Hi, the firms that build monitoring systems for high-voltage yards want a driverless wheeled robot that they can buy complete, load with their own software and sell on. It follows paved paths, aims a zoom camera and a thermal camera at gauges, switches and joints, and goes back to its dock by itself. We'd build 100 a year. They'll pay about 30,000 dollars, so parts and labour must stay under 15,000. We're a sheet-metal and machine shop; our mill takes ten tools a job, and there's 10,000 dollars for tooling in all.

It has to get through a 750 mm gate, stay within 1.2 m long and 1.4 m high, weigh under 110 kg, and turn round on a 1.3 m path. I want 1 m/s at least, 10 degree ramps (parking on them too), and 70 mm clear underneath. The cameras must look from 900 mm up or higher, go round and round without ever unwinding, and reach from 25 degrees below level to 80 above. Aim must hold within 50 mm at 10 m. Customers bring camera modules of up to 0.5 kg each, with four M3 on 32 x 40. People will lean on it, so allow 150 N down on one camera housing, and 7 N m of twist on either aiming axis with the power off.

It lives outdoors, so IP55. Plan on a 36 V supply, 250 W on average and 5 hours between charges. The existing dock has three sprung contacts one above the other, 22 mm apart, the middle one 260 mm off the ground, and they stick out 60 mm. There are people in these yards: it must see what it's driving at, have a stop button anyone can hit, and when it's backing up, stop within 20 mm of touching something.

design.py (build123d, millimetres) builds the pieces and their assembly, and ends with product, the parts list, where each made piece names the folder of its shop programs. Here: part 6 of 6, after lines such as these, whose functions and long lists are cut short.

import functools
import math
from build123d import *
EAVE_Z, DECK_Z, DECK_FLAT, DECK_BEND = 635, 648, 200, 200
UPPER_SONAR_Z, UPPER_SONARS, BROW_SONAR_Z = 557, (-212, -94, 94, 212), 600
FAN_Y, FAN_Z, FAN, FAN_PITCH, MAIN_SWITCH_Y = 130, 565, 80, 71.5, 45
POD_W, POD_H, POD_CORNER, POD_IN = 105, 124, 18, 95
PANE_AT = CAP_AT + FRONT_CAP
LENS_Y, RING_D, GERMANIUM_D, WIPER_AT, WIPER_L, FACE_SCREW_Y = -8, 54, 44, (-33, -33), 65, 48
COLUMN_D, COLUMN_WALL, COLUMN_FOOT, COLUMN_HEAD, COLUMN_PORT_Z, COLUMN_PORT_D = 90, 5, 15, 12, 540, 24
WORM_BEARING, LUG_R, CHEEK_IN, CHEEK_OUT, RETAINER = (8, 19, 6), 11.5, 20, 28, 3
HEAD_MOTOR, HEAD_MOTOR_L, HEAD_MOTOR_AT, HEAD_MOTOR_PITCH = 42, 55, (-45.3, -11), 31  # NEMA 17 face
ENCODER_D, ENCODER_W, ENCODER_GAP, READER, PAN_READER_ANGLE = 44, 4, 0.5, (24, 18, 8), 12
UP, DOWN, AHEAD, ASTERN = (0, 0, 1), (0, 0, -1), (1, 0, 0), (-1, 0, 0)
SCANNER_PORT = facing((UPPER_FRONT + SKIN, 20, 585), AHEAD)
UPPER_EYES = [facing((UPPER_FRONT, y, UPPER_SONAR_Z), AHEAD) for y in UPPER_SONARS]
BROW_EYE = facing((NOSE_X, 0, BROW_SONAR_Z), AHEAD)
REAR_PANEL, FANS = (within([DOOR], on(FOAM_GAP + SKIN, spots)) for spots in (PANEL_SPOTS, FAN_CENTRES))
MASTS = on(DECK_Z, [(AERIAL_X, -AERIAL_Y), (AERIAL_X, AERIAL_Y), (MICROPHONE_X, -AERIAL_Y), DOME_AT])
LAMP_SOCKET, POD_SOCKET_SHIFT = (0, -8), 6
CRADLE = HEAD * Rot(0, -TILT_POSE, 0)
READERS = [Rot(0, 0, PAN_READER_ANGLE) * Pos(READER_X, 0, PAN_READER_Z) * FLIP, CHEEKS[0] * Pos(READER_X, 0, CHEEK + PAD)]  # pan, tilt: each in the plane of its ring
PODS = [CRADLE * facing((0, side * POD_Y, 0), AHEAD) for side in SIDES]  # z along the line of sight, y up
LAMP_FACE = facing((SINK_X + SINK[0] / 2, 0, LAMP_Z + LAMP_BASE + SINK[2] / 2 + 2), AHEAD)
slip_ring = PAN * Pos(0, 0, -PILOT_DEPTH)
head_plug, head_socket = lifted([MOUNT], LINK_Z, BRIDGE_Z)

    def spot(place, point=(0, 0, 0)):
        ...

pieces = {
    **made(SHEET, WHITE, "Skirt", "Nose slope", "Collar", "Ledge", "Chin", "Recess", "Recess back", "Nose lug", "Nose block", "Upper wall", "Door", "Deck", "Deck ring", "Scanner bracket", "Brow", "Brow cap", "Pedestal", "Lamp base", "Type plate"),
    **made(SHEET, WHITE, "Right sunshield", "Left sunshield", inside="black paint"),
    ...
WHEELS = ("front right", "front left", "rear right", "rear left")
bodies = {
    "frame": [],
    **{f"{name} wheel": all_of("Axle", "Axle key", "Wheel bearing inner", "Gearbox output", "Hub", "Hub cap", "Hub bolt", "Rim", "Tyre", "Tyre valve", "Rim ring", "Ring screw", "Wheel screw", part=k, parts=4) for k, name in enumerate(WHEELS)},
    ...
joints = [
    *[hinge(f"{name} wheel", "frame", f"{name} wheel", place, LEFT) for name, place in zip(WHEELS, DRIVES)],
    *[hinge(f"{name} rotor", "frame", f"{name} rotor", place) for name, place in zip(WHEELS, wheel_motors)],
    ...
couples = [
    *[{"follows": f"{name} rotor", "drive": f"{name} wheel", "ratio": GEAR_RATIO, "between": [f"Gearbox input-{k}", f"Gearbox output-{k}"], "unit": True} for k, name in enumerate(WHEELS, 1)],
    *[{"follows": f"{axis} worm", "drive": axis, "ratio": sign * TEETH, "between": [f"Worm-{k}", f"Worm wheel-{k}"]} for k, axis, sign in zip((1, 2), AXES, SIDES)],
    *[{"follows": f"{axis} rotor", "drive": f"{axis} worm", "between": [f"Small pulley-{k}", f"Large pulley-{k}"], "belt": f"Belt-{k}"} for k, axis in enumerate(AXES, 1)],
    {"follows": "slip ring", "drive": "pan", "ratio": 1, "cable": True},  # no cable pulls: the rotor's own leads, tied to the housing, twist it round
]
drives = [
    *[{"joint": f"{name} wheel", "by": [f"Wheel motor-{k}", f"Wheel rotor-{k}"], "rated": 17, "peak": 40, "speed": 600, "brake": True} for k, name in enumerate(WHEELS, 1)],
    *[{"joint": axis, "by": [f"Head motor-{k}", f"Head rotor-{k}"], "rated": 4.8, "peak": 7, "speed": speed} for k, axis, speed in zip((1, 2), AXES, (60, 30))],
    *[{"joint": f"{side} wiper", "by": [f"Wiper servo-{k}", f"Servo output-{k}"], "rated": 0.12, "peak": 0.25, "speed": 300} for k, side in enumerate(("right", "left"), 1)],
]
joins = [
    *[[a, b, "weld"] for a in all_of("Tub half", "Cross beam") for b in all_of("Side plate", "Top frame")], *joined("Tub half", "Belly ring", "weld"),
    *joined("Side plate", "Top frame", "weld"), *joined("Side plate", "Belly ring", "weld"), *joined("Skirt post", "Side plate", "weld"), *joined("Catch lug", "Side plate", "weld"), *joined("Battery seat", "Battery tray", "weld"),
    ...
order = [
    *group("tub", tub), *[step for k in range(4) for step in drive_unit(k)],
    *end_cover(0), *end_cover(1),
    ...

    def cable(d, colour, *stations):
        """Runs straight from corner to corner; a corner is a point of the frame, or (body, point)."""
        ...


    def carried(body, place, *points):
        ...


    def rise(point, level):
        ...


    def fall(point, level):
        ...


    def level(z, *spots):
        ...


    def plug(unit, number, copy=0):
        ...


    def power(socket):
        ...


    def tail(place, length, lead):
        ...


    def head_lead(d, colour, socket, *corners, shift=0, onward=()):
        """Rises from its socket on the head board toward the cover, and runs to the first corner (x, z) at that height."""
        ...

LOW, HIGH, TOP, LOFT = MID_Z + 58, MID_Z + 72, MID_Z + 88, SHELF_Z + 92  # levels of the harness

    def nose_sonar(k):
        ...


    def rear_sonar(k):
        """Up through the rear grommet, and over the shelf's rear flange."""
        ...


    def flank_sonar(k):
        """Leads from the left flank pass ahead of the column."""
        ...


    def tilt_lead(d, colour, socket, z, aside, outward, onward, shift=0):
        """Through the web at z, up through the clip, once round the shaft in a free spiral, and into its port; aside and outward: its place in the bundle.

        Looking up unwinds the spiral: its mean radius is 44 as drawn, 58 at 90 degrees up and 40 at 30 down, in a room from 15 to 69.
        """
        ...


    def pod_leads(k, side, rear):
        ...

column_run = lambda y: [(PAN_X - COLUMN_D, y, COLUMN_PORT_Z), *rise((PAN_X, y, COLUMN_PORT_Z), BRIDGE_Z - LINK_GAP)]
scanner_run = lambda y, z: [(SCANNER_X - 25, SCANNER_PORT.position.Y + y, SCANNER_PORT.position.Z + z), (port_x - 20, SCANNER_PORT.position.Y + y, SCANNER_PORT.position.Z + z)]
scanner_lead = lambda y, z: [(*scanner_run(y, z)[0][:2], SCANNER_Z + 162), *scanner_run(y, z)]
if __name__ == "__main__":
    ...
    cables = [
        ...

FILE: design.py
        cable(5, "blue", *tail(REAR_PANEL[1], 42, 30), *level(FAN_Z, (-60, MAIN_SWITCH_Y - 10)), *fall(plug("computer", 3), FAN_Z)),
        *[cable(5, "black", *tail(mast, 16, DECK_Z - 16 - LOFT), *fall(plug(unit, number), LOFT)) for mast, unit, number in zip(MASTS, ("radio", "radio", "computer", "computer"), (0, 1, 1, 2))],
        *[nose_sonar(k) for k in range(4)], *[rear_sonar(k) for k in range(3)], *[flank_sonar(k) for k in range(6)],
        *[cable(3, "black", *tail(eye, 24, 30 + 4 * k), *level(UPPER_SONAR_Z, (270, 4 * k - 180), (-260, 4 * k - 180)), *fall(plug("sonar", 10 + k), UPPER_SONAR_Z)) for k, eye in enumerate(UPPER_EYES)],
        cable(3, "black", *tail(BROW_EYE, 24, 20), *scanner_run(-4, 5), *level(SCANNER_PORT.position.Z + 5, (250, -110)), *fall(plug("sonar", 5), SCANNER_PORT.position.Z + 5)),
        cable(4, "grey", *rise(plug("sonar", 6), LOFT - 12), (-100, -60, LOFT + 12), *fall(plug("computer", 4), LOFT + 12)),
        cable(4, "grey", *rise(plug("flank sonar", 6), LOFT - 8), *fall(plug("computer", 6), LOFT - 8)),
        cable(5, "blue", *scanner_lead(4, 0), *fall(plug("switch", 5), SCANNER_PORT.position.Z)),
        cable(4, "red", *scanner_lead(-3, -4), (250, -60, LOFT - 20), *fall(power("scanner"), LOFT - 20)),
        *[cable(5, "blue", *rise(plug("switch", number), COLUMN_PORT_Z), *column_run(y)) for number, y in ((4, 0), (8, 5.5))],  # zoom camera, thermal camera
        cable(5, "red", *rise(power("head"), COLUMN_PORT_Z + 2), (40, -50, COLUMN_PORT_Z + 2), *column_run(-5.5)),
        cable(4, "blue", spot(head_plug, (0, 0, 8)), spot(slip_ring, (0, 0, -8))),
        head_lead(4, "blue", "slip ring", (-62, -131), (-62, 20, -131), (0, 20, -124), (0, 0, -140), onward=carried("slip ring", slip_ring, (0, 0, 34))),
        head_lead(3.5, "orange", "pan motor", (56, -94), (56, -27, -104), (HEAD_MOTOR_L - CHEEK_IN, -27, -104)),
        head_lead(3.5, "orange", "tilt motor", (62, -122), (62, 14, -122), (61, 14, -84), (HEAD_MOTOR_L - CHEEK_IN, 14, -84)),
        head_lead(3, "green", "pan encoder", (62, -153), *[spot(READERS[0], (READER[0] / 2 + out, 0, READER[2] / 2)) for out in (17, 0)]),
        head_lead(3, "green", "tilt encoder", (50, -80), (51, -28, -80), (42, -28, -40), (42, -28, -READER[1] / 2)),
        *pod_leads(0, -1, 8), *pod_leads(1, 1, 30),
        tilt_lead(2.5, "red", "lamp", -84, 0, 3.5, carried("pods", CRADLE, (0, 0, 0), (0, 0, LAMP_FACE.position.Z + LAMP_SOCKET[1])) + carried("pods", CRADLE * LAMP_FACE, (*LAMP_SOCKET, 0))),
    ]

    product = {
        "name": "Substation inspection robot",
        "yearly": 100,
        "pieces": pieces, "bodies": bodies, "joins": joins, "joints": joints, "couples": couples, "drives": drives,
        # the cameras are all that it carries, and are drawn; the payload is room for heavier ones
        "tools": [{"on": tube, "at": spot(place, (0, LENS_Y, PANE_AT)), "payload_kg": 0.5} for tube, place in zip(("Right pod tube-1", "Left pod tube-1"), PODS)],
        "rolls": {"along": list(AHEAD), "wheels": [[f"{name} wheel", f"Tyre-{k}"] for k, name in enumerate(WHEELS, 1)]},
        "cables": cables,
        "order": order,
        "show": [
            {"move": {"roll": 600, "pan": -110}, "seconds": 2},
            {"move": {"pan": -200, "tilt": 55}, "seconds": 1.5},
            {"light": True, "move": {"right wiper": 85, "left wiper": 85}, "seconds": 0.6},
            {"move": {"right wiper": 0, "left wiper": 0, "pan": -250, "tilt": -25}, "seconds": 1.4},
            {"move": {"roll": 0, "pan": -360, "tilt": 0}, "seconds": 2},
        ],
        "spec": {"grams": 87500, "volts": 36, "watts": 250, "ip": 55, "run_hours": 5,
                 "loads": [{"joint": "front right wheel", "newton_metres": 40}, {"joint": "pan", "newton_metres": 7}, {"joint": "tilt", "newton_metres": 7},
                           {"on": "Right pod tube-1", "newtons": 150, "way": list(DOWN), "at": spot(PODS[0], (0, POD_H / 2, 0))}]},
    }
